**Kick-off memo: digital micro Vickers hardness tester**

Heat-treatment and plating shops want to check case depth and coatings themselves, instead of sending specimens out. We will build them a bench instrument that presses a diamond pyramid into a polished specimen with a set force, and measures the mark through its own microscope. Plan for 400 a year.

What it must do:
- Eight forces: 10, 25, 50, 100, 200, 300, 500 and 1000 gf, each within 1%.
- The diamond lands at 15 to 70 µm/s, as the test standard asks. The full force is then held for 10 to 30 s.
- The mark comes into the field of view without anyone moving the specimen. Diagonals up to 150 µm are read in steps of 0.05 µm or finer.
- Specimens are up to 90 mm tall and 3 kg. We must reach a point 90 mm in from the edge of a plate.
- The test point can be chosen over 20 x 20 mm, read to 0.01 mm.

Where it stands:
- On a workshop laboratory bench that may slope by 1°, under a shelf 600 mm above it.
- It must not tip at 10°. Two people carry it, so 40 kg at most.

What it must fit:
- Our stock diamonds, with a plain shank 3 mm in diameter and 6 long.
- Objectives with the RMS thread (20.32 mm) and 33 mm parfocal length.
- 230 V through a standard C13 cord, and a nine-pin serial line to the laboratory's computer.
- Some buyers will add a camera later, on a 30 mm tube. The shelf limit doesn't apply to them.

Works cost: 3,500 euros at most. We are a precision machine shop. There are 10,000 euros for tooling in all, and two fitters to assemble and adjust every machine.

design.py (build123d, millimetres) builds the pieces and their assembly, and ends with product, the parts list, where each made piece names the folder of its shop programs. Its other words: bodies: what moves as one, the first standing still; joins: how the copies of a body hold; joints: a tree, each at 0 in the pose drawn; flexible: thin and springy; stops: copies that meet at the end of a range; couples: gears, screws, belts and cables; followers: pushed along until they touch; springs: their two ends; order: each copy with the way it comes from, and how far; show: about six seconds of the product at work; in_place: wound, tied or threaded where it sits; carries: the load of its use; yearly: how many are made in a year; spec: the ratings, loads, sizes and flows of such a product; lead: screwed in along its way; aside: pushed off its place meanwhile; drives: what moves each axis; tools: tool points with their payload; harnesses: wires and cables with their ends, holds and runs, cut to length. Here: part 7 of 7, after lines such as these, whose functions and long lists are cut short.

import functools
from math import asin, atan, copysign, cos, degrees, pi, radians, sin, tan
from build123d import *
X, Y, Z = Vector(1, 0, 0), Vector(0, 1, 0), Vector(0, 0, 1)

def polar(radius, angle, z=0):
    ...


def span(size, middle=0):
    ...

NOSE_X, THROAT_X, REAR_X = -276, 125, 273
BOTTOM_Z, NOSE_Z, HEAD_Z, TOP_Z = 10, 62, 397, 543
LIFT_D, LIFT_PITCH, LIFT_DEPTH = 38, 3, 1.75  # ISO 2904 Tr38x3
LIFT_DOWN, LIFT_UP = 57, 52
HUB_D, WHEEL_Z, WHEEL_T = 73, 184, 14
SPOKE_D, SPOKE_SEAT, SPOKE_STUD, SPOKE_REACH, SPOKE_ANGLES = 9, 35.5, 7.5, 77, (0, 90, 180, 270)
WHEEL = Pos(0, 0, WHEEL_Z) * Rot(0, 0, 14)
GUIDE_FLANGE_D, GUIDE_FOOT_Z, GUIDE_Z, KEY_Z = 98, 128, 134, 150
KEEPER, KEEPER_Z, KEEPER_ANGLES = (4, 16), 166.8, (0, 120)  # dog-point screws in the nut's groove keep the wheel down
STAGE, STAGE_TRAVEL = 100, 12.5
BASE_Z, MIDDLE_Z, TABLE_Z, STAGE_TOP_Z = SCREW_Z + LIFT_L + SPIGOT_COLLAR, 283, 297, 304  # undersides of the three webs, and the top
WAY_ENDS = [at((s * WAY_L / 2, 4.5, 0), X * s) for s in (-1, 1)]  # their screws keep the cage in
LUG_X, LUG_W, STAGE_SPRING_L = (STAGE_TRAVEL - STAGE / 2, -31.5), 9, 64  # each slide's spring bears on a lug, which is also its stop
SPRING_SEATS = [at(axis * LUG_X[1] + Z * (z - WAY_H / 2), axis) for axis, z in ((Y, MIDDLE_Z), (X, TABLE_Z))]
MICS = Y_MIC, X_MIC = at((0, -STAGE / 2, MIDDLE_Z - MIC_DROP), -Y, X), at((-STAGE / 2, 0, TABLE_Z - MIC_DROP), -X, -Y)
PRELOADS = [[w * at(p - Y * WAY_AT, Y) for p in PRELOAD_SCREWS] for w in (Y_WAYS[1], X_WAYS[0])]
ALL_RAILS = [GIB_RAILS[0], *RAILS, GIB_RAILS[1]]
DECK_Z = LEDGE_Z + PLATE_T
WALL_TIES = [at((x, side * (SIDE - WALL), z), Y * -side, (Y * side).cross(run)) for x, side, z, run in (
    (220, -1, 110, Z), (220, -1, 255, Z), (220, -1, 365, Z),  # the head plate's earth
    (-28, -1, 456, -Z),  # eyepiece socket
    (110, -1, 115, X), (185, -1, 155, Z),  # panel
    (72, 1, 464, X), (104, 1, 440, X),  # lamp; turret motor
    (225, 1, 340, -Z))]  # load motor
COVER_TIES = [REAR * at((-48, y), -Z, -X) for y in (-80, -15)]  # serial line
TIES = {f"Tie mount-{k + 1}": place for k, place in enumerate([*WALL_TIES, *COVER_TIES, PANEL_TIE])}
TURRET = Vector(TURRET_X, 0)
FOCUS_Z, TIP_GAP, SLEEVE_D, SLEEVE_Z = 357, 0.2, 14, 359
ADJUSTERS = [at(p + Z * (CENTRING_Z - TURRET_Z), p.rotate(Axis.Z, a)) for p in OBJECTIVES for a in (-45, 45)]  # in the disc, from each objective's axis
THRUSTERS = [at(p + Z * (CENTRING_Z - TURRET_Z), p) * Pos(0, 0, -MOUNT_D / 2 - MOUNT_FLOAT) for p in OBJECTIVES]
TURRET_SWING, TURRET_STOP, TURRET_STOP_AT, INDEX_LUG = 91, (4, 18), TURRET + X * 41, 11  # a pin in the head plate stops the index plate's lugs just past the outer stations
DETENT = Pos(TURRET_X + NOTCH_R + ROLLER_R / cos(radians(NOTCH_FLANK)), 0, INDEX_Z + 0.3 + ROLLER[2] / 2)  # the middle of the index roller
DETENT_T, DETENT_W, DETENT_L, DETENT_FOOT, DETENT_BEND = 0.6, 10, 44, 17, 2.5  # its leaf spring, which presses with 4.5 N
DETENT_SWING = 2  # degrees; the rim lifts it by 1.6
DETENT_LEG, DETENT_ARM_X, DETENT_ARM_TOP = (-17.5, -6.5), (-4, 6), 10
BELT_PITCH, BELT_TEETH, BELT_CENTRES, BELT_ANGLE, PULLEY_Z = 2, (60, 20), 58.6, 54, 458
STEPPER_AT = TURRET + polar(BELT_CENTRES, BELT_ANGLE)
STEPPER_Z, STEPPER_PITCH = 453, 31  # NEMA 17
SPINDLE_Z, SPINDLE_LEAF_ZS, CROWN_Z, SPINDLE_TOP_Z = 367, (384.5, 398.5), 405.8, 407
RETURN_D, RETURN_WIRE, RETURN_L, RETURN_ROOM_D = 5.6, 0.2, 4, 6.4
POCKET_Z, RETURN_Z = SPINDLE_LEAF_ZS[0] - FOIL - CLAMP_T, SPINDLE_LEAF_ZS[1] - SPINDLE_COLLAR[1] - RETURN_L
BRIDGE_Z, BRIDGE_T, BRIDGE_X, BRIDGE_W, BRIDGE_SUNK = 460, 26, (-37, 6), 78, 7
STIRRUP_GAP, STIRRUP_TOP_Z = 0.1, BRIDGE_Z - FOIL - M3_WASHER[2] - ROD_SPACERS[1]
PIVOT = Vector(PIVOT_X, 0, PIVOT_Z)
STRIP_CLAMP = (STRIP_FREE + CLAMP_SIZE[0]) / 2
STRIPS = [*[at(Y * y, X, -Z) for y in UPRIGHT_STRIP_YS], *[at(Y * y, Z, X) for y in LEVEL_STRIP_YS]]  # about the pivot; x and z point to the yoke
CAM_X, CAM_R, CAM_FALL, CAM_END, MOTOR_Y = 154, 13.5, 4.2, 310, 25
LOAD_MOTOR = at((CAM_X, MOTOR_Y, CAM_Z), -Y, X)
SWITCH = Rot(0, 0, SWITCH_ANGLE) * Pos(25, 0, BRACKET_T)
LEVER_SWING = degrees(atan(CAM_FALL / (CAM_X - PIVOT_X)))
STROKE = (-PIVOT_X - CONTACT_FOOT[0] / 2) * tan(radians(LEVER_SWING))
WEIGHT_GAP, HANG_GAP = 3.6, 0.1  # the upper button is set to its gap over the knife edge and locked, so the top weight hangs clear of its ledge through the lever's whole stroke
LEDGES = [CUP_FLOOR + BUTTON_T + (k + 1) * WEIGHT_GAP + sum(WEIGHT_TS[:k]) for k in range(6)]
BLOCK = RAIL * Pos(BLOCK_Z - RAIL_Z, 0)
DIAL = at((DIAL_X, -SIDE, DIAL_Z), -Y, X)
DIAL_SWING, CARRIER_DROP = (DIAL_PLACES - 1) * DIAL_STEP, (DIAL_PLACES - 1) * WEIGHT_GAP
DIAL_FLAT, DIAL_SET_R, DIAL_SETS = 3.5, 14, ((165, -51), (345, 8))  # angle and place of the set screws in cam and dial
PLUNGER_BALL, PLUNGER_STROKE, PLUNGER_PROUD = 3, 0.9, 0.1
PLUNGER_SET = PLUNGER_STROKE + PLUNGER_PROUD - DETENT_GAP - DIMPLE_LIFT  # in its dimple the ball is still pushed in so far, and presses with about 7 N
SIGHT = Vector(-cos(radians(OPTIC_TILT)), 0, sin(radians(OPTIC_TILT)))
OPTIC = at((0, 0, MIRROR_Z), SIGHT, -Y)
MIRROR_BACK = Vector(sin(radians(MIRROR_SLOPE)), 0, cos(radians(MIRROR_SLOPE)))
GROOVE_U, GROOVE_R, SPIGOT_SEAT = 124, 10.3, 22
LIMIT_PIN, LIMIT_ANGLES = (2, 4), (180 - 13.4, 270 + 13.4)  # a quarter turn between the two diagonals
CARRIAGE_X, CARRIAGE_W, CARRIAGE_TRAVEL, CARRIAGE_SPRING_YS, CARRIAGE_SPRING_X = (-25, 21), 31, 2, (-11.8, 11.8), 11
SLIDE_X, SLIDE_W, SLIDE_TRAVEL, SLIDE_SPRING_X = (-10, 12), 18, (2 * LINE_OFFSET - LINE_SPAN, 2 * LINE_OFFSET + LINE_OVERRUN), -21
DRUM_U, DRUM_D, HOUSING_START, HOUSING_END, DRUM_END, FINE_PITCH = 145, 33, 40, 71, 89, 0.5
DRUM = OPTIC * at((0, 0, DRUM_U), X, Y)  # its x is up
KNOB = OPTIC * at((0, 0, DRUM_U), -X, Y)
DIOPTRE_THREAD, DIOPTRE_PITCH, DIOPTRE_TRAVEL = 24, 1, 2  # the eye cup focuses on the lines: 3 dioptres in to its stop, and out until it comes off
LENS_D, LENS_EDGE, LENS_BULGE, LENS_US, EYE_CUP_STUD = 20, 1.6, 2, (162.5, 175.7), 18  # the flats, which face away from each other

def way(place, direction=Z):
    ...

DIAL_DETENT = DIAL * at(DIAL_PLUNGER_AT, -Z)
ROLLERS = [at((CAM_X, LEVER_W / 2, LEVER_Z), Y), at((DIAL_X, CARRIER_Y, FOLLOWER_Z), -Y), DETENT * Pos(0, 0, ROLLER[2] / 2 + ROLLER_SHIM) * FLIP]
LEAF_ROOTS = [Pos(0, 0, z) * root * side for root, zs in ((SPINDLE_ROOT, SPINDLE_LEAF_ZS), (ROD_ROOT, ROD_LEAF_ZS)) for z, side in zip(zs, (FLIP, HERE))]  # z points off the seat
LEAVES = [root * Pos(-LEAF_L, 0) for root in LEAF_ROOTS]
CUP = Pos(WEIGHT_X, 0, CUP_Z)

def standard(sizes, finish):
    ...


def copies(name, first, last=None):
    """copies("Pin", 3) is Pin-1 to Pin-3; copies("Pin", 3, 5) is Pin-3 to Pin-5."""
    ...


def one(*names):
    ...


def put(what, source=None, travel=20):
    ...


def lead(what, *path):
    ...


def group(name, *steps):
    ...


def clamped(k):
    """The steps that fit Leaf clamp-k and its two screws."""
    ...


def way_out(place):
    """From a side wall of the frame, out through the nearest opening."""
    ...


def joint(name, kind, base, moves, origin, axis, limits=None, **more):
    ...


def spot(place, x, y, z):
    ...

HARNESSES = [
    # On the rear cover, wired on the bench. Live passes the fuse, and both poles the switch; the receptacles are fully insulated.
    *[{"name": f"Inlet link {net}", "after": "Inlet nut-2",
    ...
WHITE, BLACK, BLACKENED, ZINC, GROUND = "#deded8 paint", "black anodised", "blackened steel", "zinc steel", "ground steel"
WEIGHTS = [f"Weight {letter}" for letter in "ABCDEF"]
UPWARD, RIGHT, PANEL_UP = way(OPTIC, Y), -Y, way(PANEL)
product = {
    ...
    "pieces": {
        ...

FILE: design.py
        # The blackened cap screws are of class 12.9.
        **standard({"Panel screw": "ISO10642 M3x12", "Guide screw": "ISO4762 M5x16", "Bush screw": "ISO4762 M4x12", "Spigot screw": "ISO4026 M5x8", "Way screw": "ISO4762 M2.5x8",
                    "Base screw": "ISO10642 M3x12", "Cage screw": "ISO7045 M3x4", "Gib screw": "ISO4762 M2.5x6", "Index screw": "ISO10642 M3x10",
                    "Detent post screw": "ISO10642 M3x20", "Detent screw": "ISO4762 M2.5x6", "Indenter screw": "ISO4026 M2x2.5", "Leaf screw": "ISO4762 M2.5x8",
                    "Spindle bracket screw": "ISO7045 M2.5x12", "Pivot block screw": "ISO4762 M3x12", "Lever screw": "ISO4762 M4x16", "Balance screw": "ISO4762 M3x25",
                    "Cup lid screw": "ISO4026 M3x4", "Carrier stop screw": "ISO4762 M4x8", "Port screw": "ISO4026 M4x8",
                    "Bracket screw": "ISO4762 M2.5x20", "Micrometer screw": "ISO4026 M3x5", "Plate screw": "ISO4762 M5x14", "Seat screw": "ISO4762 M5x30", "Disc screw": "ISO4762 M4x16",
                    "Preload screw": "ISO4026 M3x6", "Pulley screw": "ISO4026 M3x6", "Deck screw": "ISO4762 M4x8", "Bridge screw": "ISO4762 M5x30", "Roller screw": "ISO4762 M3x12", "Load cam screw": "ISO4026 M4x6",
                    "Cup screw": "ISO4762 M3x10", "Post screw": "ISO4762 M4x16", "Rail screw": "ISO4762 M3x10", "Block screw": "ISO4762 M3x6",
                    "Dial set screw": "ISO4026 M4x10", "Lamp tube screw": "ISO4762 M2.5x12", "Lamp house screw": "ISO4026 M3x8",
                    "Lid screw": "ISO7045 M2.5x8", "Box screw": "ISO4762 M2.5x10", "Drum screw": "ISO4026 M3x10"}, BLACKENED),
        **standard({"Turret bearing outer": "BEARING 6901", "Turret bearing inner": "BEARING 6901", "Roller outer": "BEARING 623", "Roller inner": "BEARING 623", "Stop pin": "ISO2338 4x10",
                    "Dowel": "ISO2338 3x10", "Lever dowel": "ISO2338 3x16", "Limit pin": "ISO2338 2x4", "Turret stop pin": "ISO2338 4x18", "Guard pin": "ISO2338 3x10",
                    "Spindle dowel": "ISO2338 2.5x20", "Bridge dowel": "ISO2338 2.5x24", "Magnet": "MAGNET 6x3"}, "steel"),
        **standard({"Foot pad": "FOOT 20x3"}, "black rubber"),
    },
    "bodies": {
        "frame": ["Frame-1"],
        "handwheel": one("Handwheel", "Lift nut", "Thrust shaft washer") + copies("Spoke", 4),
        "lift": one("Lift screw", "Spigot screw", "Stage spigot", "Stage base", "Stage spring", "Way rail", "Gib rail") + copies("Way cage", 2) + copies("Way screw", 3) + copies("Gib screw", 3)
        + copies("Base screw", 3) + copies("Cage screw", 4) + copies("Preload screw", 3),
        "saddle": one("Stage middle", "Micrometer bracket", "Micrometer sleeve", "Micrometer screw") + copies("Bracket screw", 2) + copies("Way rail", 2, 4) + copies("Way cage", 3, 4)
        + copies("Way screw", 4, 12) + copies("Gib screw", 4, 6) + copies("Cage screw", 5, 10) + copies("Cage screw", 15, 16) + copies("Preload screw", 4, 6) + ["Gib rail-2", "Stage spring-2"],
        "table": ["Stage top-1", "Micrometer bracket-2", "Micrometer sleeve-2", "Micrometer screw-2"] + copies("Bracket screw", 3, 4) + copies("Way rail", 5, 6) + copies("Way screw", 13, 18)
        + copies("Cage screw", 11, 14),
        "y thimble": ["Micrometer thimble-1"],
        "x thimble": ["Micrometer thimble-2"],
        "turret": one("Turret shaft", "Inner spacer", "Turret shim", "Turret nut", "Turret disc", "Index plate", "Magnet", "Objective 40x", "Objective 10x", "Turret pulley", "Pulley screw", "Spindle sleeve",
                      "Spindle bracket", "Return spring") + copies("Turret bearing inner", 2) + copies("Disc screw", 4) + copies("Index screw", 4) + copies("Guide leaf", 2) + copies("Leaf clamp", 2)
        + copies("Leaf screw", 2) + copies("Spindle bracket screw", 2) + copies("Objective mount", 2) + copies("Objective shim", 2) + copies("Mount screw", 4) + copies("Mount plunger body", 2)
        + copies("Mount plunger ball", 2) + copies("Spindle dowel", 2),
        "turret rotor": one("Turret motor shaft", "Motor pulley") + ["Pulley screw-2"],
        "detent": ["Detent arm-1", "Roller shim-3", "Roller inner-3", "Roller screw-3"] + copies("Detent screw", 2),
        "detent roller": ["Roller outer-3"],
        "spindle": one("Spindle", "Spindle nut", "Pressure cap", "Indenter holder", "Indenter", "Indenter screw") + copies("Leaf washer", 2) + ["Leaf washer-5", "Leaf washer-8"],
        "push rod": one("Push rod", "Rod cap", "Rod spacer", "Stirrup spacer", "Stirrup") + copies("Leaf washer", 3, 4) + copies("Leaf washer", 6, 7),
        "lever": one("Lever", "Lever yoke", "Lever screw", "Lever dowel", "Knife edge", "Contact screw", "Lock nut", "Trim screw", "Trim lock nut", "Roller shim", "Roller inner", "Roller screw")
        + copies("Leaf clamp", 5, 8) + copies("Leaf screw", 7, 14) + copies("Balance mass", 2) + copies("Balance screw", 4) + copies("Trim nut", 2),
        "lever roller": ["Roller outer-1"],
        "load cam": one("Load cam", "Load motor shaft", "Load cam screw"),
        "dial": one("Dial", "Dial shaft", "Dial nut", "Dial magnet", "Selector cam") + copies("Dial set screw", 2),
        "dial ball": ["Plunger ball-1"],
        "carrier": one("Carrier plate", "Weight cup", "Cup lid", "Cup lid screw", "Carrier block") + copies("Cup screw", 2) + copies("Block screw", 4) + ["Roller shim-2", "Roller inner-2", "Roller screw-2"],
        "carrier roller": ["Roller outer-2"],
        "weight rod": one("Weight rod", "Rod nut") + copies("Rod button", 2),
        **{name.lower(): one(name) for name in WEIGHTS},
        "eyepiece": one("Eyepiece spigot", "Eyepiece back", "Eyepiece box", "Knob sleeve", "Ocular barrel") + copies("Box screw", 4) + copies("Carriage spring", 2) + copies("Limit pin", 3)
        + copies("Friction ring", 2),
        "eye cup": one("Eye cup", "Lens spacer") + copies("Ocular lens", 2),
        "zero knob": ["Zero knob-1"],
        "line carriage": one("Line carriage", "Line plate", "Slide spring", "Encoder housing", "Encoder cap", "Encoder case", "Read button", "Cable sleeve"),
        "drum": one("Drum", "Drum spindle", "Drum screw", "Encoder rotor"),
        "line slide": one("Line slide", "Measuring screw") + ["Line plate-2"],
    },
    "joins": [
        *[one(*pair) + ["press"] for pair in (("Port cap", "Frame"), ("Dial bush", "Frame"), ("Lift nut", "Handwheel"), ("Thrust shaft washer", "Lift nut"),
                                              ("Thrust housing washer", "Lift guide"), ("Lever dowel", "Lever yoke"), ("Stop pin", "Dial bush"), ("Knife edge", "Lever"),
                                              ("Eyepiece spigot", "Eyepiece back"), ("Aperture stop", "Lamp tube"), ("Eyepiece plug", "Eyepiece socket"), ("Turret stop pin", "Head plate"))],
        *[[copy, seat, "press"] for many, seat in ((copies("Standoff", 4) + one("Earth stud"), "Rear cover-1"), (copies("Turret bearing inner", 2), "Turret shaft-1"),
                                                   (copies("Dowel", 4), "Head plate-1"), (copies("Dowel", 5, 6) + copies("Bridge dowel", 2), "Lever bracket-1"),
                                                   (copies("Spindle dowel", 2), "Spindle bracket-1"), (copies("Guard pin", 2), "Pivot block-1"),
                                                   (copies("Limit pin", 2), "Eyepiece spigot-1"), (["Limit pin-3"], "Knob sleeve-1")) for copy in many],
        *[one(*pair) + ["glue"] for pair in (("Keypad", "Panel"), ("Magnet", "Turret disc"), ("Fold mirror", "Optics block"), ("Camera splitter", "Optics block"), ("Splitter cube", "Optics block"),
                                             ("Condenser", "Lamp tube"), ("Green filter", "Aperture stop"), ("Lamp", "Lamp holder"), ("Line plate", "Line carriage"), ("Encoder case", "Encoder housing"),
                                             ("Encoder rotor", "Drum spindle"), ("Ocular lens", "Eye cup"))],
        ["Dial magnet-1", "Dial shaft-1", "glue"], ["Line plate-2", "Line slide-1", "glue"], ["Ocular lens-2", "Eye cup-1", "glue"],
        *[[pad, foot, "glue"] for pad, foot in zip(copies("Foot pad", 4), copies("Foot", 4))],
        *[[mount, seat, "glue"] for mount, seat in zip(TIES, len(WALL_TIES) * one("Frame") + len(COVER_TIES) * one("Rear cover") + one("Panel"))],
        *[[plunger, "Turret disc-1", "glue"] for plunger in copies("Mount plunger body", 2)],
        ["Pressure cap-1", "Spindle-1", "rests"],
    ],
    "joints": [
        # The lift's thread locks itself.
        joint("handwheel", "hinge", "frame", "handwheel", Z * WHEEL_Z, Z, (-360 * LIFT_UP / LIFT_PITCH, 360 * LIFT_DOWN / LIFT_PITCH)),
        joint("lift", "slide", "frame", "lift", Z * GUIDE_Z, Z, (-LIFT_DOWN, LIFT_UP)),
        joint("stage y", "slide", "lift", "saddle", Z * MIDDLE_Z, Y, span(2 * STAGE_TRAVEL)),
        joint("stage x", "slide", "saddle", "table", Z * TABLE_Z, X, span(2 * STAGE_TRAVEL)),
        joint("y micrometer", "screw", "saddle", "y thimble", Y_MIC.position, Y, span(720 * STAGE_TRAVEL / FINE_PITCH), pitch=FINE_PITCH),
        joint("x micrometer", "screw", "table", "x thimble", X_MIC.position, X, span(720 * STAGE_TRAVEL / FINE_PITCH), pitch=FINE_PITCH),
        joint("turret", "hinge", "frame", "turret", TURRET + Z * DECK_Z, Z, (-TURRET_SWING, TURRET_SWING)),
        joint("turret motor", "hinge", "frame", "turret rotor", STEPPER_AT + Z * STEPPER_Z, Z),
        joint("turret detent", "hinge", "frame", "detent", spot(DETENT, 0, -DETENT_L, 0), -Z, (0, DETENT_SWING), flexes="Detent spring-1"),
        joint("detent roller", "hinge", "detent", "detent roller", DETENT.position, Z),
        joint("load cam", "hinge", "frame", "load cam", LOAD_MOTOR.position, Y),
        # Lever, push rod and spindle have the stroke that the load cam gives with no specimen; a hand can move them further
        joint("lever", "hinge", "frame", "lever", PIVOT, Y, (0, LEVER_SWING), flexes="Pivot strip-1"),
        joint("lever roller", "hinge", "lever", "lever roller", ROLLERS[0].position, Y),
        # Push rod and spindle each hang between two leaves, which keep them from turning and from the walls of their holes.
        joint("push rod", "slide", "frame", "push rod", Z * BRIDGE_Z, Z, (-STROKE, 0)),
        joint("spindle", "slide", "turret", "spindle", Z * SPINDLE_Z, Z, (STIRRUP_GAP - STROKE, 0)),
        joint("dial", "hinge", "frame", "dial", DIAL.position, -Y, (0, DIAL_SWING), holds_by=["Plunger ball-1", "Selector cam-1"]),
        joint("dial detent", "slide", "frame", "dial ball", DIAL_DETENT.position, -Y, (-PLUNGER_SET, PLUNGER_STROKE - PLUNGER_SET)),
        joint("carrier", "slide", "frame", "carrier", BLOCK.position, Z, (-CARRIER_DROP, 0)),
        joint("carrier roller", "hinge", "carrier", "carrier roller", ROLLERS[1].position, Y),
        # The rod and the weights have no guide: each lies on its ledge of the cup, or hangs free from the knife edge
        joint("weight rod", "slide", "carrier", "weight rod", CUP.position, Z, (0, CARRIER_DROP - HANG_GAP), lifts_off=True),
        *[joint(name.lower(), "slide", "carrier", name.lower(), CUP.position + Z * LEDGES[k], Z, (0, CARRIER_DROP - HANG_GAP - (k + 1) * WEIGHT_GAP), lifts_off=True) for k, name in enumerate(WEIGHTS)],
        joint("eyepiece", "hinge", "frame", "eyepiece", spot(OPTIC, 0, 0, GROOVE_U), SIGHT, (-90, 0), holds_by=one("Friction ring", "Eyepiece tube")),
        joint("dioptre", "screw", "eyepiece", "eye cup", spot(OPTIC, 0, 0, LENS_US[1]), SIGHT, [360 * (out - DIOPTRE_TRAVEL) / DIOPTRE_PITCH for out in (0, EYE_CUP_STUD)], pitch=DIOPTRE_PITCH,
              comes_out=True),
        joint("zero knob", "screw", "eyepiece", "zero knob", KNOB.position, RIGHT, span(720 * CARRIAGE_TRAVEL / FINE_PITCH), pitch=FINE_PITCH),
        joint("line carriage", "slide", "eyepiece", "line carriage", DRUM.position, RIGHT, span(2 * CARRIAGE_TRAVEL)),
        joint("drum", "hinge", "line carriage", "drum", DRUM.position, RIGHT, [-360 * travel / FINE_PITCH for travel in SLIDE_TRAVEL[::-1]]),
        joint("line slide", "slide", "line carriage", "line slide", DRUM.position, RIGHT, SLIDE_TRAVEL),
    ],
    "stops": [
        *[{"joint": "lift", "at": end, "between": one("Lift screw", "Guide key")} for end in (-LIFT_DOWN, LIFT_UP)],
        *[{"joint": "turret", "at": end, "between": one("Index plate", "Turret stop pin")} for end in (-TURRET_SWING, TURRET_SWING)],
        *[{"joint": "dial", "at": end, "between": one("Selector cam", "Stop pin")} for end in (0, DIAL_SWING)],
        *[{"joint": "eyepiece", "at": end, "between": [pin, "Friction screw-1"]} for end, pin in zip((0, -90), copies("Limit pin", 2))],
        {"joint": "dioptre", "at": -360 * DIOPTRE_TRAVEL / DIOPTRE_PITCH, "between": one("Eye cup", "Ocular barrel")},
        *[{"joint": "zero knob", "at": end, "between": ["Zero knob-1", other]} for end, other in zip(span(720 * CARRIAGE_TRAVEL / FINE_PITCH), ("Limit pin-3", "Knob sleeve-1"))],
    ],
    "couples": [
        {"follows": "lift", "drive": "handwheel", "ratio": -LIFT_PITCH / 360, "between": one("Lift screw", "Lift nut")},
        {"follows": "turret motor", "drive": "turret", "ratio": BELT_TEETH[0] / BELT_TEETH[1], "between": one("Motor pulley", "Turret pulley"), "belt": "Belt-1"},
        {"follows": "line slide", "drive": "drum", "ratio": -FINE_PITCH / 360, "between": one("Measuring screw", "Drum spindle")},
    ],
    "followers": [
        {"joint": "stage y", "between": ["Micrometer thimble-1", "Stage base-1"], "toward": 1},
        {"joint": "stage x", "between": ["Micrometer thimble-2", "Stage middle-1"], "toward": 1},
        {"joint": "turret detent", "between": ["Roller outer-3", "Index plate-1"], "toward": -1},
        {"joint": "dial detent", "between": ["Plunger ball-1", "Selector cam-1"], "toward": -1},
        {"joint": "lever", "between": one("Roller outer", "Load cam"), "toward": 1},
        {"joint": "push rod", "between": one("Rod cap", "Contact screw"), "toward": -1},
        {"joint": "spindle", "between": one("Pressure cap", "Stirrup"), "toward": 1},
        {"joint": "carrier", "between": ["Roller outer-2", "Selector cam-1"], "toward": -1},
        {"joint": "weight rod", "between": ["Rod button-2", "Knife edge-1"], "toward": -1},
        *[{"joint": name.lower(), "between": one(name, under, "Weight cup"), "toward": -1} for name, under in zip(WEIGHTS, ["Rod button", *WEIGHTS])],
        {"joint": "line carriage", "between": one("Line carriage", "Zero knob"), "toward": -1},
    ],
    "springs": [
        *[{"copy": copy, "from": [bed, seat.position], "to": [slide, spot(seat, 0, 0, STAGE_SPRING_L)]}
          for copy, seat, bed, slide in zip(copies("Stage spring", 2), SPRING_SEATS, ("lift", "saddle"), ("saddle", "table"))],
        {"copy": "Return spring-1", "from": ["turret", Z * RETURN_Z], "to": ["spindle", Z * (RETURN_Z + RETURN_L)]},
        *[{"copy": copy, "from": [base, root.position], "to": [rod, leaf.position]}
          for copy, root, leaf, (base, rod) in zip(copies("Guide leaf", 4), LEAF_ROOTS, LEAVES, 2 * [("turret", "spindle")] + 2 * [("frame", "push rod")])],
        *[{"copy": copy, "from": ["frame", PIVOT + spot(strip, -STRIP_CLAMP, 0, 0)], "to": ["lever", PIVOT + spot(strip, STRIP_CLAMP, 0, 0)]} for copy, strip in zip(copies("Pivot strip", 4), STRIPS)],
        {"copy": "Detent spring-1", "from": ["frame", spot(DETENT, DETENT_FOOT, -DETENT_L, 0)], "to": ["detent", spot(DETENT, 0, DETENT_LEG[1], 0)]},
        *[{"copy": f"Carriage spring-{k + 1}", "from": ["line carriage", spot(DRUM, y, 0, CARRIAGE_SPRING_X)], "to": ["eyepiece", spot(DRUM, y, 0, CARRIAGE_X[1] + CARRIAGE_TRAVEL)]}
          for k, y in enumerate(CARRIAGE_SPRING_YS)],
        {"copy": "Slide spring-1", "from": ["line carriage", spot(DRUM, 0, 0, SLIDE_SPRING_X)], "to": ["line slide", spot(DRUM, 0, 0, SLIDE_X[0])]},
    ],
    "drives": [  # the stepper runs with half its holding torque, through the 3 to 1 belt
        {"joint": "turret", "by": one("Turret motor case", "Turret motor shaft"), "rated": 0.39, "peak": 0.78, "speed": 60, "brake": False},
        {"joint": "load cam", "by": one("Load motor case", "Load motor shaft"), "rated": 0.4, "peak": 0.4, "speed": 6, "brake": False},
    ],
    "tools": [{"on": "Stage top-1", "at": [0, 0, STAGE_TOP_Z], "payload_kg": 3}, {"on": "Indenter-1", "at": [0, 0, FOCUS_Z + TIP_GAP], "payload_kg": 0}],
    "carries": [{"on": ["Stage top-1"], "newtons": 40}],
    # Supplies: 230 V, 0.15 A from the fused and switched inlet, to the power supply and the board's relays; 12 V, 2.1 A from the power supply; 5 V, 0.3 A from the board's regulator.
    # Earth: inlet to the stud on the rear cover, and on to the power supply, the frame and the head plate. The other covers are bare under their screws.
    # Outputs of the control board: load motor 230 V 4 W (a relay for each direction, and its capacitor), turret motor 12 V 1.3 A (a chopper for each winding),
    # lamp 12 V 2 W (dimmer), display 5 V, serial socket.
    # Its inputs, all 5 V: keypad, cam switch, lever sensor, home sensor, dial sensor, and encoder and read button through the eyepiece socket.
    "harnesses": HARNESSES,
    "order": [
        put("Frame-1"), put(copies("Foot", 4), -Z, 25), put(copies("Foot pad", 4), -Z),
        *[lead(f"Tie mount-{k + 1}", *way_out(place)) for k, place in enumerate(WALL_TIES)],
        *[lead(what, Z * 25, X * -50, Z * -70) for what in ("Tooth washer-1", ["Earth tag-5", "Tag sleeve-5"], ["Earth tag-6", "Tag sleeve-6"], "Lock washer-4", "Earth screw-2")],
        group("wheel", put("Handwheel-1"), put("Lift nut-1", -Z, 40), put("Thrust shaft washer-1", -Z, 30)),  # the thrust bearing comes apart: each washer is pressed home alone, not through the balls
        group("lift", put("Lift guide-1"), put("Bush shim-1", -Z), put("Guide bush-1", -Z, 65), put(copies("Bush screw", 3), -Z), put("Thrust housing washer-1", Z), put("Thrust balls-1", Z),
              put("@wheel", Z, 25), *[put(f"Keeper screw-{k + 1}", polar(1, a)) for k, a in enumerate(KEEPER_ANGLES)],
              {**lead("Lift screw-1", Z * 132), "lead": LIFT_PITCH, "at": [0, 0, 0]}, put("Guide key-1", Y, 25)),  # the screw is wound in from above, foot first
        put("@lift", -Z, 270), put(copies("Guide screw", 3), -Z, 30), *[lead(f"Spoke-{k + 1}", way(WHEEL, polar(SPOKE_STUD + 1.2, a)), Z * 40) for k, a in enumerate(SPOKE_ANGLES)],

        group("detent", put("Detent arm-1"), put("Roller shim-3", -Z), put(["Roller inner-3", "Roller outer-3"], -Z), put("Roller screw-3", -Z), put("Detent spring-1", -X),
              put(copies("Detent screw", 2), -X), put("Detent post-1", -Y), put(copies("Detent screw", 3, 4), Y, 10)),
        group("deck", put("Head plate-1"), put(copies("Dowel", 4) + one("Turret stop pin"), Z), put(copies("Pillar", 2), Z), put(copies("Plate screw", 5, 6), -Z), put("Rail post-1", Z),
              put(copies("Post screw", 2), -Z), put("@detent", -Z), put(copies("Detent post screw", 2), -Z, 25), put("Home sensor-1", Z, 25), put("Home sensor nut-1", Z), put("Home sensor nut-2", -Z)),
        put("@deck", Z, 160), put(copies("Plate screw", 4), Z),
        lead(["Earth tag-4", "Tag sleeve-4"], Z * 15, X * -20, Z * 125), put("Lock washer-3", Z), put("Earth screw-1", Z),
        group("optics", put("Optics block-1"), put("Fold mirror-1", MIRROR_BACK), put("Camera splitter-1", -MIRROR_BACK), put("Splitter cube-1", Y, 35)),
        lead("@optics", Z * 15, X * 45, Z * 120), put(copies("Deck screw", 7, 8), Z),
        group("bridge", put("Lever bracket-1"), put(copies("Bridge dowel", 2), -Z, 25),
              put("Rod spacer-1", Z, 30), put("Leaf washer-7", Z), put("Guide leaf-4", Z), *clamped(4), put("Leaf washer-4", Z), put("Push rod-1", Z, 50),
              put("Leaf washer-6", -Z, 25), put("Guide leaf-3", -Z, 25), *clamped(3), put("Leaf washer-3", -Z, 25), put("Stirrup spacer-1", -Z, 25), put("Stirrup-1", -Z),
              put(copies("Dowel", 5, 6), Z)),
        lead("@bridge", Z * 3, X * 24, Z * 145), put(copies("Bridge screw", 2), Z, 40),
        group("seat", put("Turret shaft-1"), put("Turret seat-1", Z, 60), put(one("Turret bearing outer", "Turret bearing inner"), Z, 60), put(one("Outer spacer", "Inner spacer"), Z, 55),
              put(["Turret bearing outer-2", "Turret bearing inner-2"], Z, 40), put("Bearing cap-1", Z, 30), put(copies("Bearing cap screw", 4), Z), put("Turret shim-1", Z, 30),
              put("Turret nut-1", Z, 30)),
        put("@seat", Z, 155), put(copies("Seat screw", 2), Z, 35), put("Turret pulley-1", Z, 90), lead("Pulley screw-1", X * 22, Z * 100),
        group("spindle", put("Spindle bracket-1"), put(copies("Spindle dowel", 2), Z), put("Return spring-1", Z), put("Spindle-1", Z, 25), put("Leaf washer-8", Z), put("Guide leaf-2", Z),
              *clamped(2), put("Leaf washer-2", Z), put("Spindle nut-1", Z), put("Leaf washer-5", -Z), put("Guide leaf-1", -Z), put("Leaf washer-1", -Z), put("Indenter holder-1", -Z)),
        group("disc", put("Turret disc-1"), put("Index plate-1", Z), put(copies("Index screw", 4), Z), put("Magnet-1", Z),
              *[put([f"Mount plunger body-{k + 1}", f"Mount plunger ball-{k + 1}"], way(p), 55) for k, p in enumerate(THRUSTERS)],
              *[{**put(f"Objective mount-{k + 1}", -Z), "aside": {f"Mount plunger ball-{k + 1}": -way(p)}} for k, p in enumerate(THRUSTERS)],
              *[put(f"Mount screw-{k + 1}", way(p), 25) for k, p in enumerate(ADJUSTERS)], put("Leaf clamp-1", Z), put("@spindle", Z, 35), put(copies("Spindle bracket screw", 2), -Z),
              put("Pressure cap-1", Z), put("Indenter-1", -Z), put("Indenter screw-1", -X), put("Spindle sleeve-1", -Z, 30)),
        put("@disc", -Z, 40), put(copies("Disc screw", 4), -Z, 30), put(copies("Objective shim", 2), -Z), put(one("Objective 40x", "Objective 10x"), -Z),
        group("stepper", put("Stepper bracket-1"), put(one("Turret motor case", "Turret motor stator", "Turret motor shaft"), -Z, 65), put(copies("Stepper screw", 4), Z),
              put("Motor pulley-1", Z, 25), put("Pulley screw-2", X, 10)),
        put("@stepper", Z, 135), put(copies("Deck screw", 2), Z), {"put": ["Belt-1"], "in_place": "wound"},  # the belt is laid over both pulleys before the bracket is drawn back
        group("dial bush", put("Dial bush-1"), put("Stop pin-1", Y), put(["Plunger body-1", "Plunger ball-1"], Y)), put("@dial bush", -Y, 55),
        group("dial", put("Dial shaft-1"), put("Dial magnet-1", Y), put("Dial-1", -Y), put("Dial nut-1", -Y), put("Dial set screw-2", way(DIAL, polar(1, DIAL_SETS[1][0])))), put("@dial", -Y, 85),
        lead("Selector cam-1", Y * 34, Z * 75), put("Dial set screw-1", way(DIAL, polar(1, DIAL_SETS[0][0])), 14),
        group("sensor", put("Sensor bracket-1"), put("Dial sensor-1", -Y), put(copies("Sensor screw", 3, 4), -Y), put("Lever sensor-1", Y), put(copies("Lever sensor screw", 2), Y)),
        lead("@sensor", X * 12, Z * 135), lead(copies("Deck screw", 3, 4), Z * 15, X * 30, Z * 125),
        put(one("Carrier rail", "Carrier block"), Z, 130), put(copies("Rail screw", 3), Y), put("Carrier stop screw-1", Y), put("Transit screw-1", Z),
        group("carrier", put("Carrier plate-1"), put("Roller shim-2", -Y), put(["Roller inner-2", "Roller outer-2"], -Y), put("Roller screw-2", -Y)),
        put("@carrier", Z, 110), put(copies("Block screw", 4), Y), put("Weight cup-1", Z, 110), put(copies("Cup screw", 2), -Y, 16),
        group("hanger", put("Weight rod-1"), put("Rod button-1", -Z)), put("@hanger", Z, 105), *[put(one(name), Z, 100) for name in WEIGHTS], put("Cup lid-1", Z, 50), put("Cup lid screw-1", Y),
        group("load motor", put("Motor bracket-1"), put(one("Load motor case", "Load motor outlet", "Load motor shaft"), Y), put(copies("Motor screw", 2), Y),
              put(copies("Lock washer", 5, 6), -Y), put(copies("Motor nut", 2), -Y), put("Load cam-1", -Y), put("Load cam screw-1", Z),
              put("Cam switch-1", way(LOAD_MOTOR * SWITCH, X)), put(copies("Sensor screw", 2), -Y)),
        put("@load motor", Z, 135), put(copies("Deck screw", 5, 6), Z),

        group("stop", put("Aperture stop-1"), put("Green filter-1", Y)), group("lamp tube", put("Lamp tube-1"), put("@stop", -Y), put("Condenser-1", Y)),
        put("@lamp tube", Y, 65), put(copies("Lamp tube screw", 3), Y), put("Lamp collar-1", Y), put("Lamp house-1", Y), put("Lamp house screw-1", X),
        put("Lamp sleeve-1", Y), put("Eyepiece socket-1", -Y), put(copies("Socket screw", 2), -Y),  # the head is wired now, before the lever and its foil pivot go in
        put(copies("Deck clip", 2) + one("Lead clip"), Z, 140), lead("Lead clip-2", Z * 10, X * -20, Z * 130), lead("Lead clip-3", Z * 10, Y * -8, Z * 130),
        *[put([f"{name}-{k}" for k in (1, 2, 4, 5, 6)], Z) for name in ("Clip washer", "Clip screw")],
        group("lamp", put("Lamp lid-1"), put("Lamp holder-1", -Y), put("Lamp nut-1", Y), put("Lamp-1", -Y), put("Lamp sleeve-2", Y)), put("@lamp", Y, 35), put(copies("Lid screw", 4), Y),
        group("centring", put("Centring screw-1"), put("Centring nut-1", X)), put("@centring", -X),

        group("contact", put("Contact screw-1"), put("Rod cap-1", Z, 35)),
        group("trim", put("Trim screw-1"), put("Trim nut-2", -X, 35), put("Trim nut-1", -X, 30), put("Trim lock nut-1", -X)),

        group("lever", put("Lever yoke-1"), put(copies("Pivot strip", 2), -X), put(copies("Pivot strip", 3, 4), -Z), *[step for k in range(5, 9) for step in clamped(k)],
              put("Pivot block-1", -X), put("Guard pin-1", -Y, 25), put("Guard pin-2", Y, 25),  # a setting tube on each pin centres the yoke until the block's clamps are tight
              *[step for k in range(9, 13) for step in clamped(k)], put("Lever dowel-1", Z), put("@trim", X), put("Lever-1", Z), put("Lever screw-1", Z),
              put("Knife edge-1", Z), put("@contact", -Z), put("Lock nut-1", Z), put("Roller shim-1", Y), put(one("Roller inner", "Roller outer"), Y), put("Roller screw-1", Y)),
        put("@lever", Z, 60), put(copies("Pivot block screw", 2), Z, 60), lead(copies("Balance mass", 2), Z * -25, X * 55, Z * 80),
        put(copies("Balance screw", 4), X, 27), put("Rod button-2", Z), put("Rod nut-1", Z),

        put("Eyepiece tube-1", SIGHT), put(copies("Tube screw", 3), SIGHT, 25),
        group("line slide", put("Line slide-1"), put("Line plate-2", -SIGHT)),
        group("lines", put("Line carriage-1"), put("Line plate-1", SIGHT), put("Slide spring-1", RIGHT, 50), put("@line slide", SIGHT), put(copies("Carriage spring", 2), RIGHT)),
        group("lenses", put("Eye cup-1"), put("Ocular lens-2", -SIGHT), put("Lens spacer-1", -SIGHT), put("Ocular lens-1", -SIGHT)),
        group("ocular", put("Ocular barrel-1"), put("@lenses", SIGHT, 30)),
        group("back", put("Eyepiece back-1"), put("Eyepiece spigot-1", -SIGHT), put(copies("Friction ring", 2), -SIGHT),
              *[put(f"Limit pin-{k + 1}", way(OPTIC, polar(1, a))) for k, a in enumerate(LIMIT_ANGLES)]),
        group("eyepiece", put("Eyepiece box-1"), lead("@lines", SIGHT * -20), put("Measuring screw-1", RIGHT, 30), put("Encoder housing-1", RIGHT, 30), put("Drum spindle-1", RIGHT, 50),
              put(one("Encoder case", "Encoder rotor"), RIGHT, 50), put("Read button-1", UPWARD), put("Cable sleeve-1", -UPWARD), put("Encoder cap-1", RIGHT, 25), put("Drum-1", RIGHT),
              put("Drum screw-1", -UPWARD), put("Knob sleeve-1", -RIGHT), put("Zero knob-1", -RIGHT, 25), put("Limit pin-3", -UPWARD), put("@back", -SIGHT),
              put(copies("Box screw", 4), -SIGHT), put("@ocular", SIGHT)),
        put("@eyepiece", SIGHT, 30), put("Friction screw-1", -RIGHT), put("Eyepiece plug-1", -Y),

        group("saddle", put("Stage middle-1"), put(["Way rail-4", "Gib rail-2"], Z), put(copies("Way screw", 10, 12), Z), put(copies("Gib screw", 4, 6), -Z), put(copies("Way rail", 2, 3), -Z),
              put(copies("Way screw", 4, 9), -Z)),  # the gib screws are tightened last, these with the saddle run out to the left
        group("table", put("Stage top-1"), put(copies("Way rail", 5, 6), -Z), put(copies("Way screw", 13, 18), -Z)),
        group("stage", put("Stage base-1"), put("Stage spigot-1", -Z), put(copies("Base screw", 3), Z), put(one("Way rail", "Gib rail"), Z), put(copies("Way screw", 3), Z), put(copies("Gib screw", 3), -Z),
              *[step for k, plate, axis in ((1, "@saddle", Y), (2, "@table", X)) for step in (
                  put(f"Stage spring-{k}", Z), put(copies("Way cage", 2 * k - 1, 2 * k), axis, 90), put(plate, axis, 105), put(copies("Preload screw", 3 * k - 2, 3 * k), way(PRELOADS[k - 1][0])),
                  *[put(f"Cage screw-{n + 1}", way(ALL_RAILS[n // 2] * WAY_ENDS[n % 2])) for n in range(8 * k - 8, 8 * k)], put(f"Micrometer bracket-{k}", -axis),
                  put(copies("Bracket screw", 2 * k - 1, 2 * k), -axis, 35), put([f"Micrometer sleeve-{k}", f"Micrometer thimble-{k}"], -axis, 30), put(f"Micrometer screw-{k}", -Z))]),
        put("@stage", Z, 22), put("Spigot screw-1", X, 12),

        group("panel", put("Panel-1"), put("Keypad-1", PANEL_UP), put(copies("Display spacer", 4), -PANEL_UP), put(one("Display", "Display glass"), -PANEL_UP), put(copies("Display screw", 4), -PANEL_UP),
              put("Keypad adapter-1", -PANEL_UP), put(copies("Adapter screw", 2), -PANEL_UP), put("Tie mount-12", -PANEL_UP)),
        put("@panel", PANEL_UP, 25), put(copies("Panel screw", 4), -PANEL_UP, 14), put("Deck clip-3", -Z, 130), put("Clip washer-3", -Z), put("Clip screw-3", -Z),
        group("electrics", put("Rear cover-1"), put(copies("Standoff", 4) + one("Earth stud"), X), put("Mains inlet-1", X, 40), put("Serial socket-1", -X), put(copies("Inlet screw", 2) + copies("Jack screw", 2), X),
              put(copies("Inlet nut", 2), -X), put("Tooth washer-2", -X), put("Earth nut-1", -X), put(one("Earth tag", "Tag sleeve"), -X), put("Lock washer-1", -X), put("Earth nut-2", -X),
              *[put([f"Earth tag-{k}", f"Tag sleeve-{k}"], -X) for k in (2, 3)], put("Lock washer-2", -X), put("Earth nut-3", -X),
              put(copies("Tie mount", 10, 11), -X), put("Power supply-1", -X), put(copies("Supply washer", 2), X), put(copies("Supply screw", 2), X), put("Control board-1", -X), put(copies("Board screw", 4), -X)),
        put("@electrics", X, 40), put(copies("Cover screw", 7, 12), X), put("Bottom cover-1", -Z), put(copies("Cover screw", 6), -Z),
        put("Top cover-1", Z), put(copies("Top screw", 4), Z), put("Port screw-1", -X), put("Port cap-1", Z),
    ],
    "show": [
        {"move": {"dial": DIAL_SWING, "turret": -90}, "seconds": 0.8},
        {"move": {"handwheel": -4800}, "seconds": 1.2},
        {"move": {"x micrometer": 5400, "y micrometer": -5400}, "seconds": 0.8},
        {"move": {"turret": 0}, "seconds": 0.7},
        {"move": {"load cam": CAM_END}, "seconds": 0.7, "steady": True},
        {"move": {"load cam": 0}, "seconds": 0.7, "steady": True},
        {"move": {"turret": -90}, "seconds": 0.7},
        {"move": {"zero knob": 720, "drum": 1440}, "seconds": 0.6},
        {"move": {"eyepiece": -90}, "seconds": 0.6},
    ],
    "spec": {
        "grams": 35000,
        "volts": 230, "watts": 30,
        "size": [REAR_X - NOSE_X, None, TOP_Z],  # of the frame
        "mates": [["Stepper bracket-1", "NEMA 17 mount"], ["Carrier rail-1", "mini rail 9"], ["Carrier block-1", "mini block 9"], ["Home sensor-1", "sensor M8"]],
        "work": [{"drive": "handwheel", "by": "hand", "out": "lift", "travel": LIFT_DOWN + LIFT_UP, "newtons": 80},
                 {"drive": "x micrometer", "by": "finger", "out": "stage x", "travel": 2 * STAGE_TRAVEL},
                 {"drive": "y micrometer", "by": "finger", "out": "stage y", "travel": 2 * STAGE_TRAVEL},
                 {"drive": "drum", "by": "finger", "out": "line slide", "travel": SLIDE_TRAVEL[1] - SLIDE_TRAVEL[0]}],
        "loads": [{"on": "Indenter-1", "newtons": 9.807, "way": [0, 0, 1], "at": [0, 0, FOCUS_Z + TIP_GAP]}],
    },
}
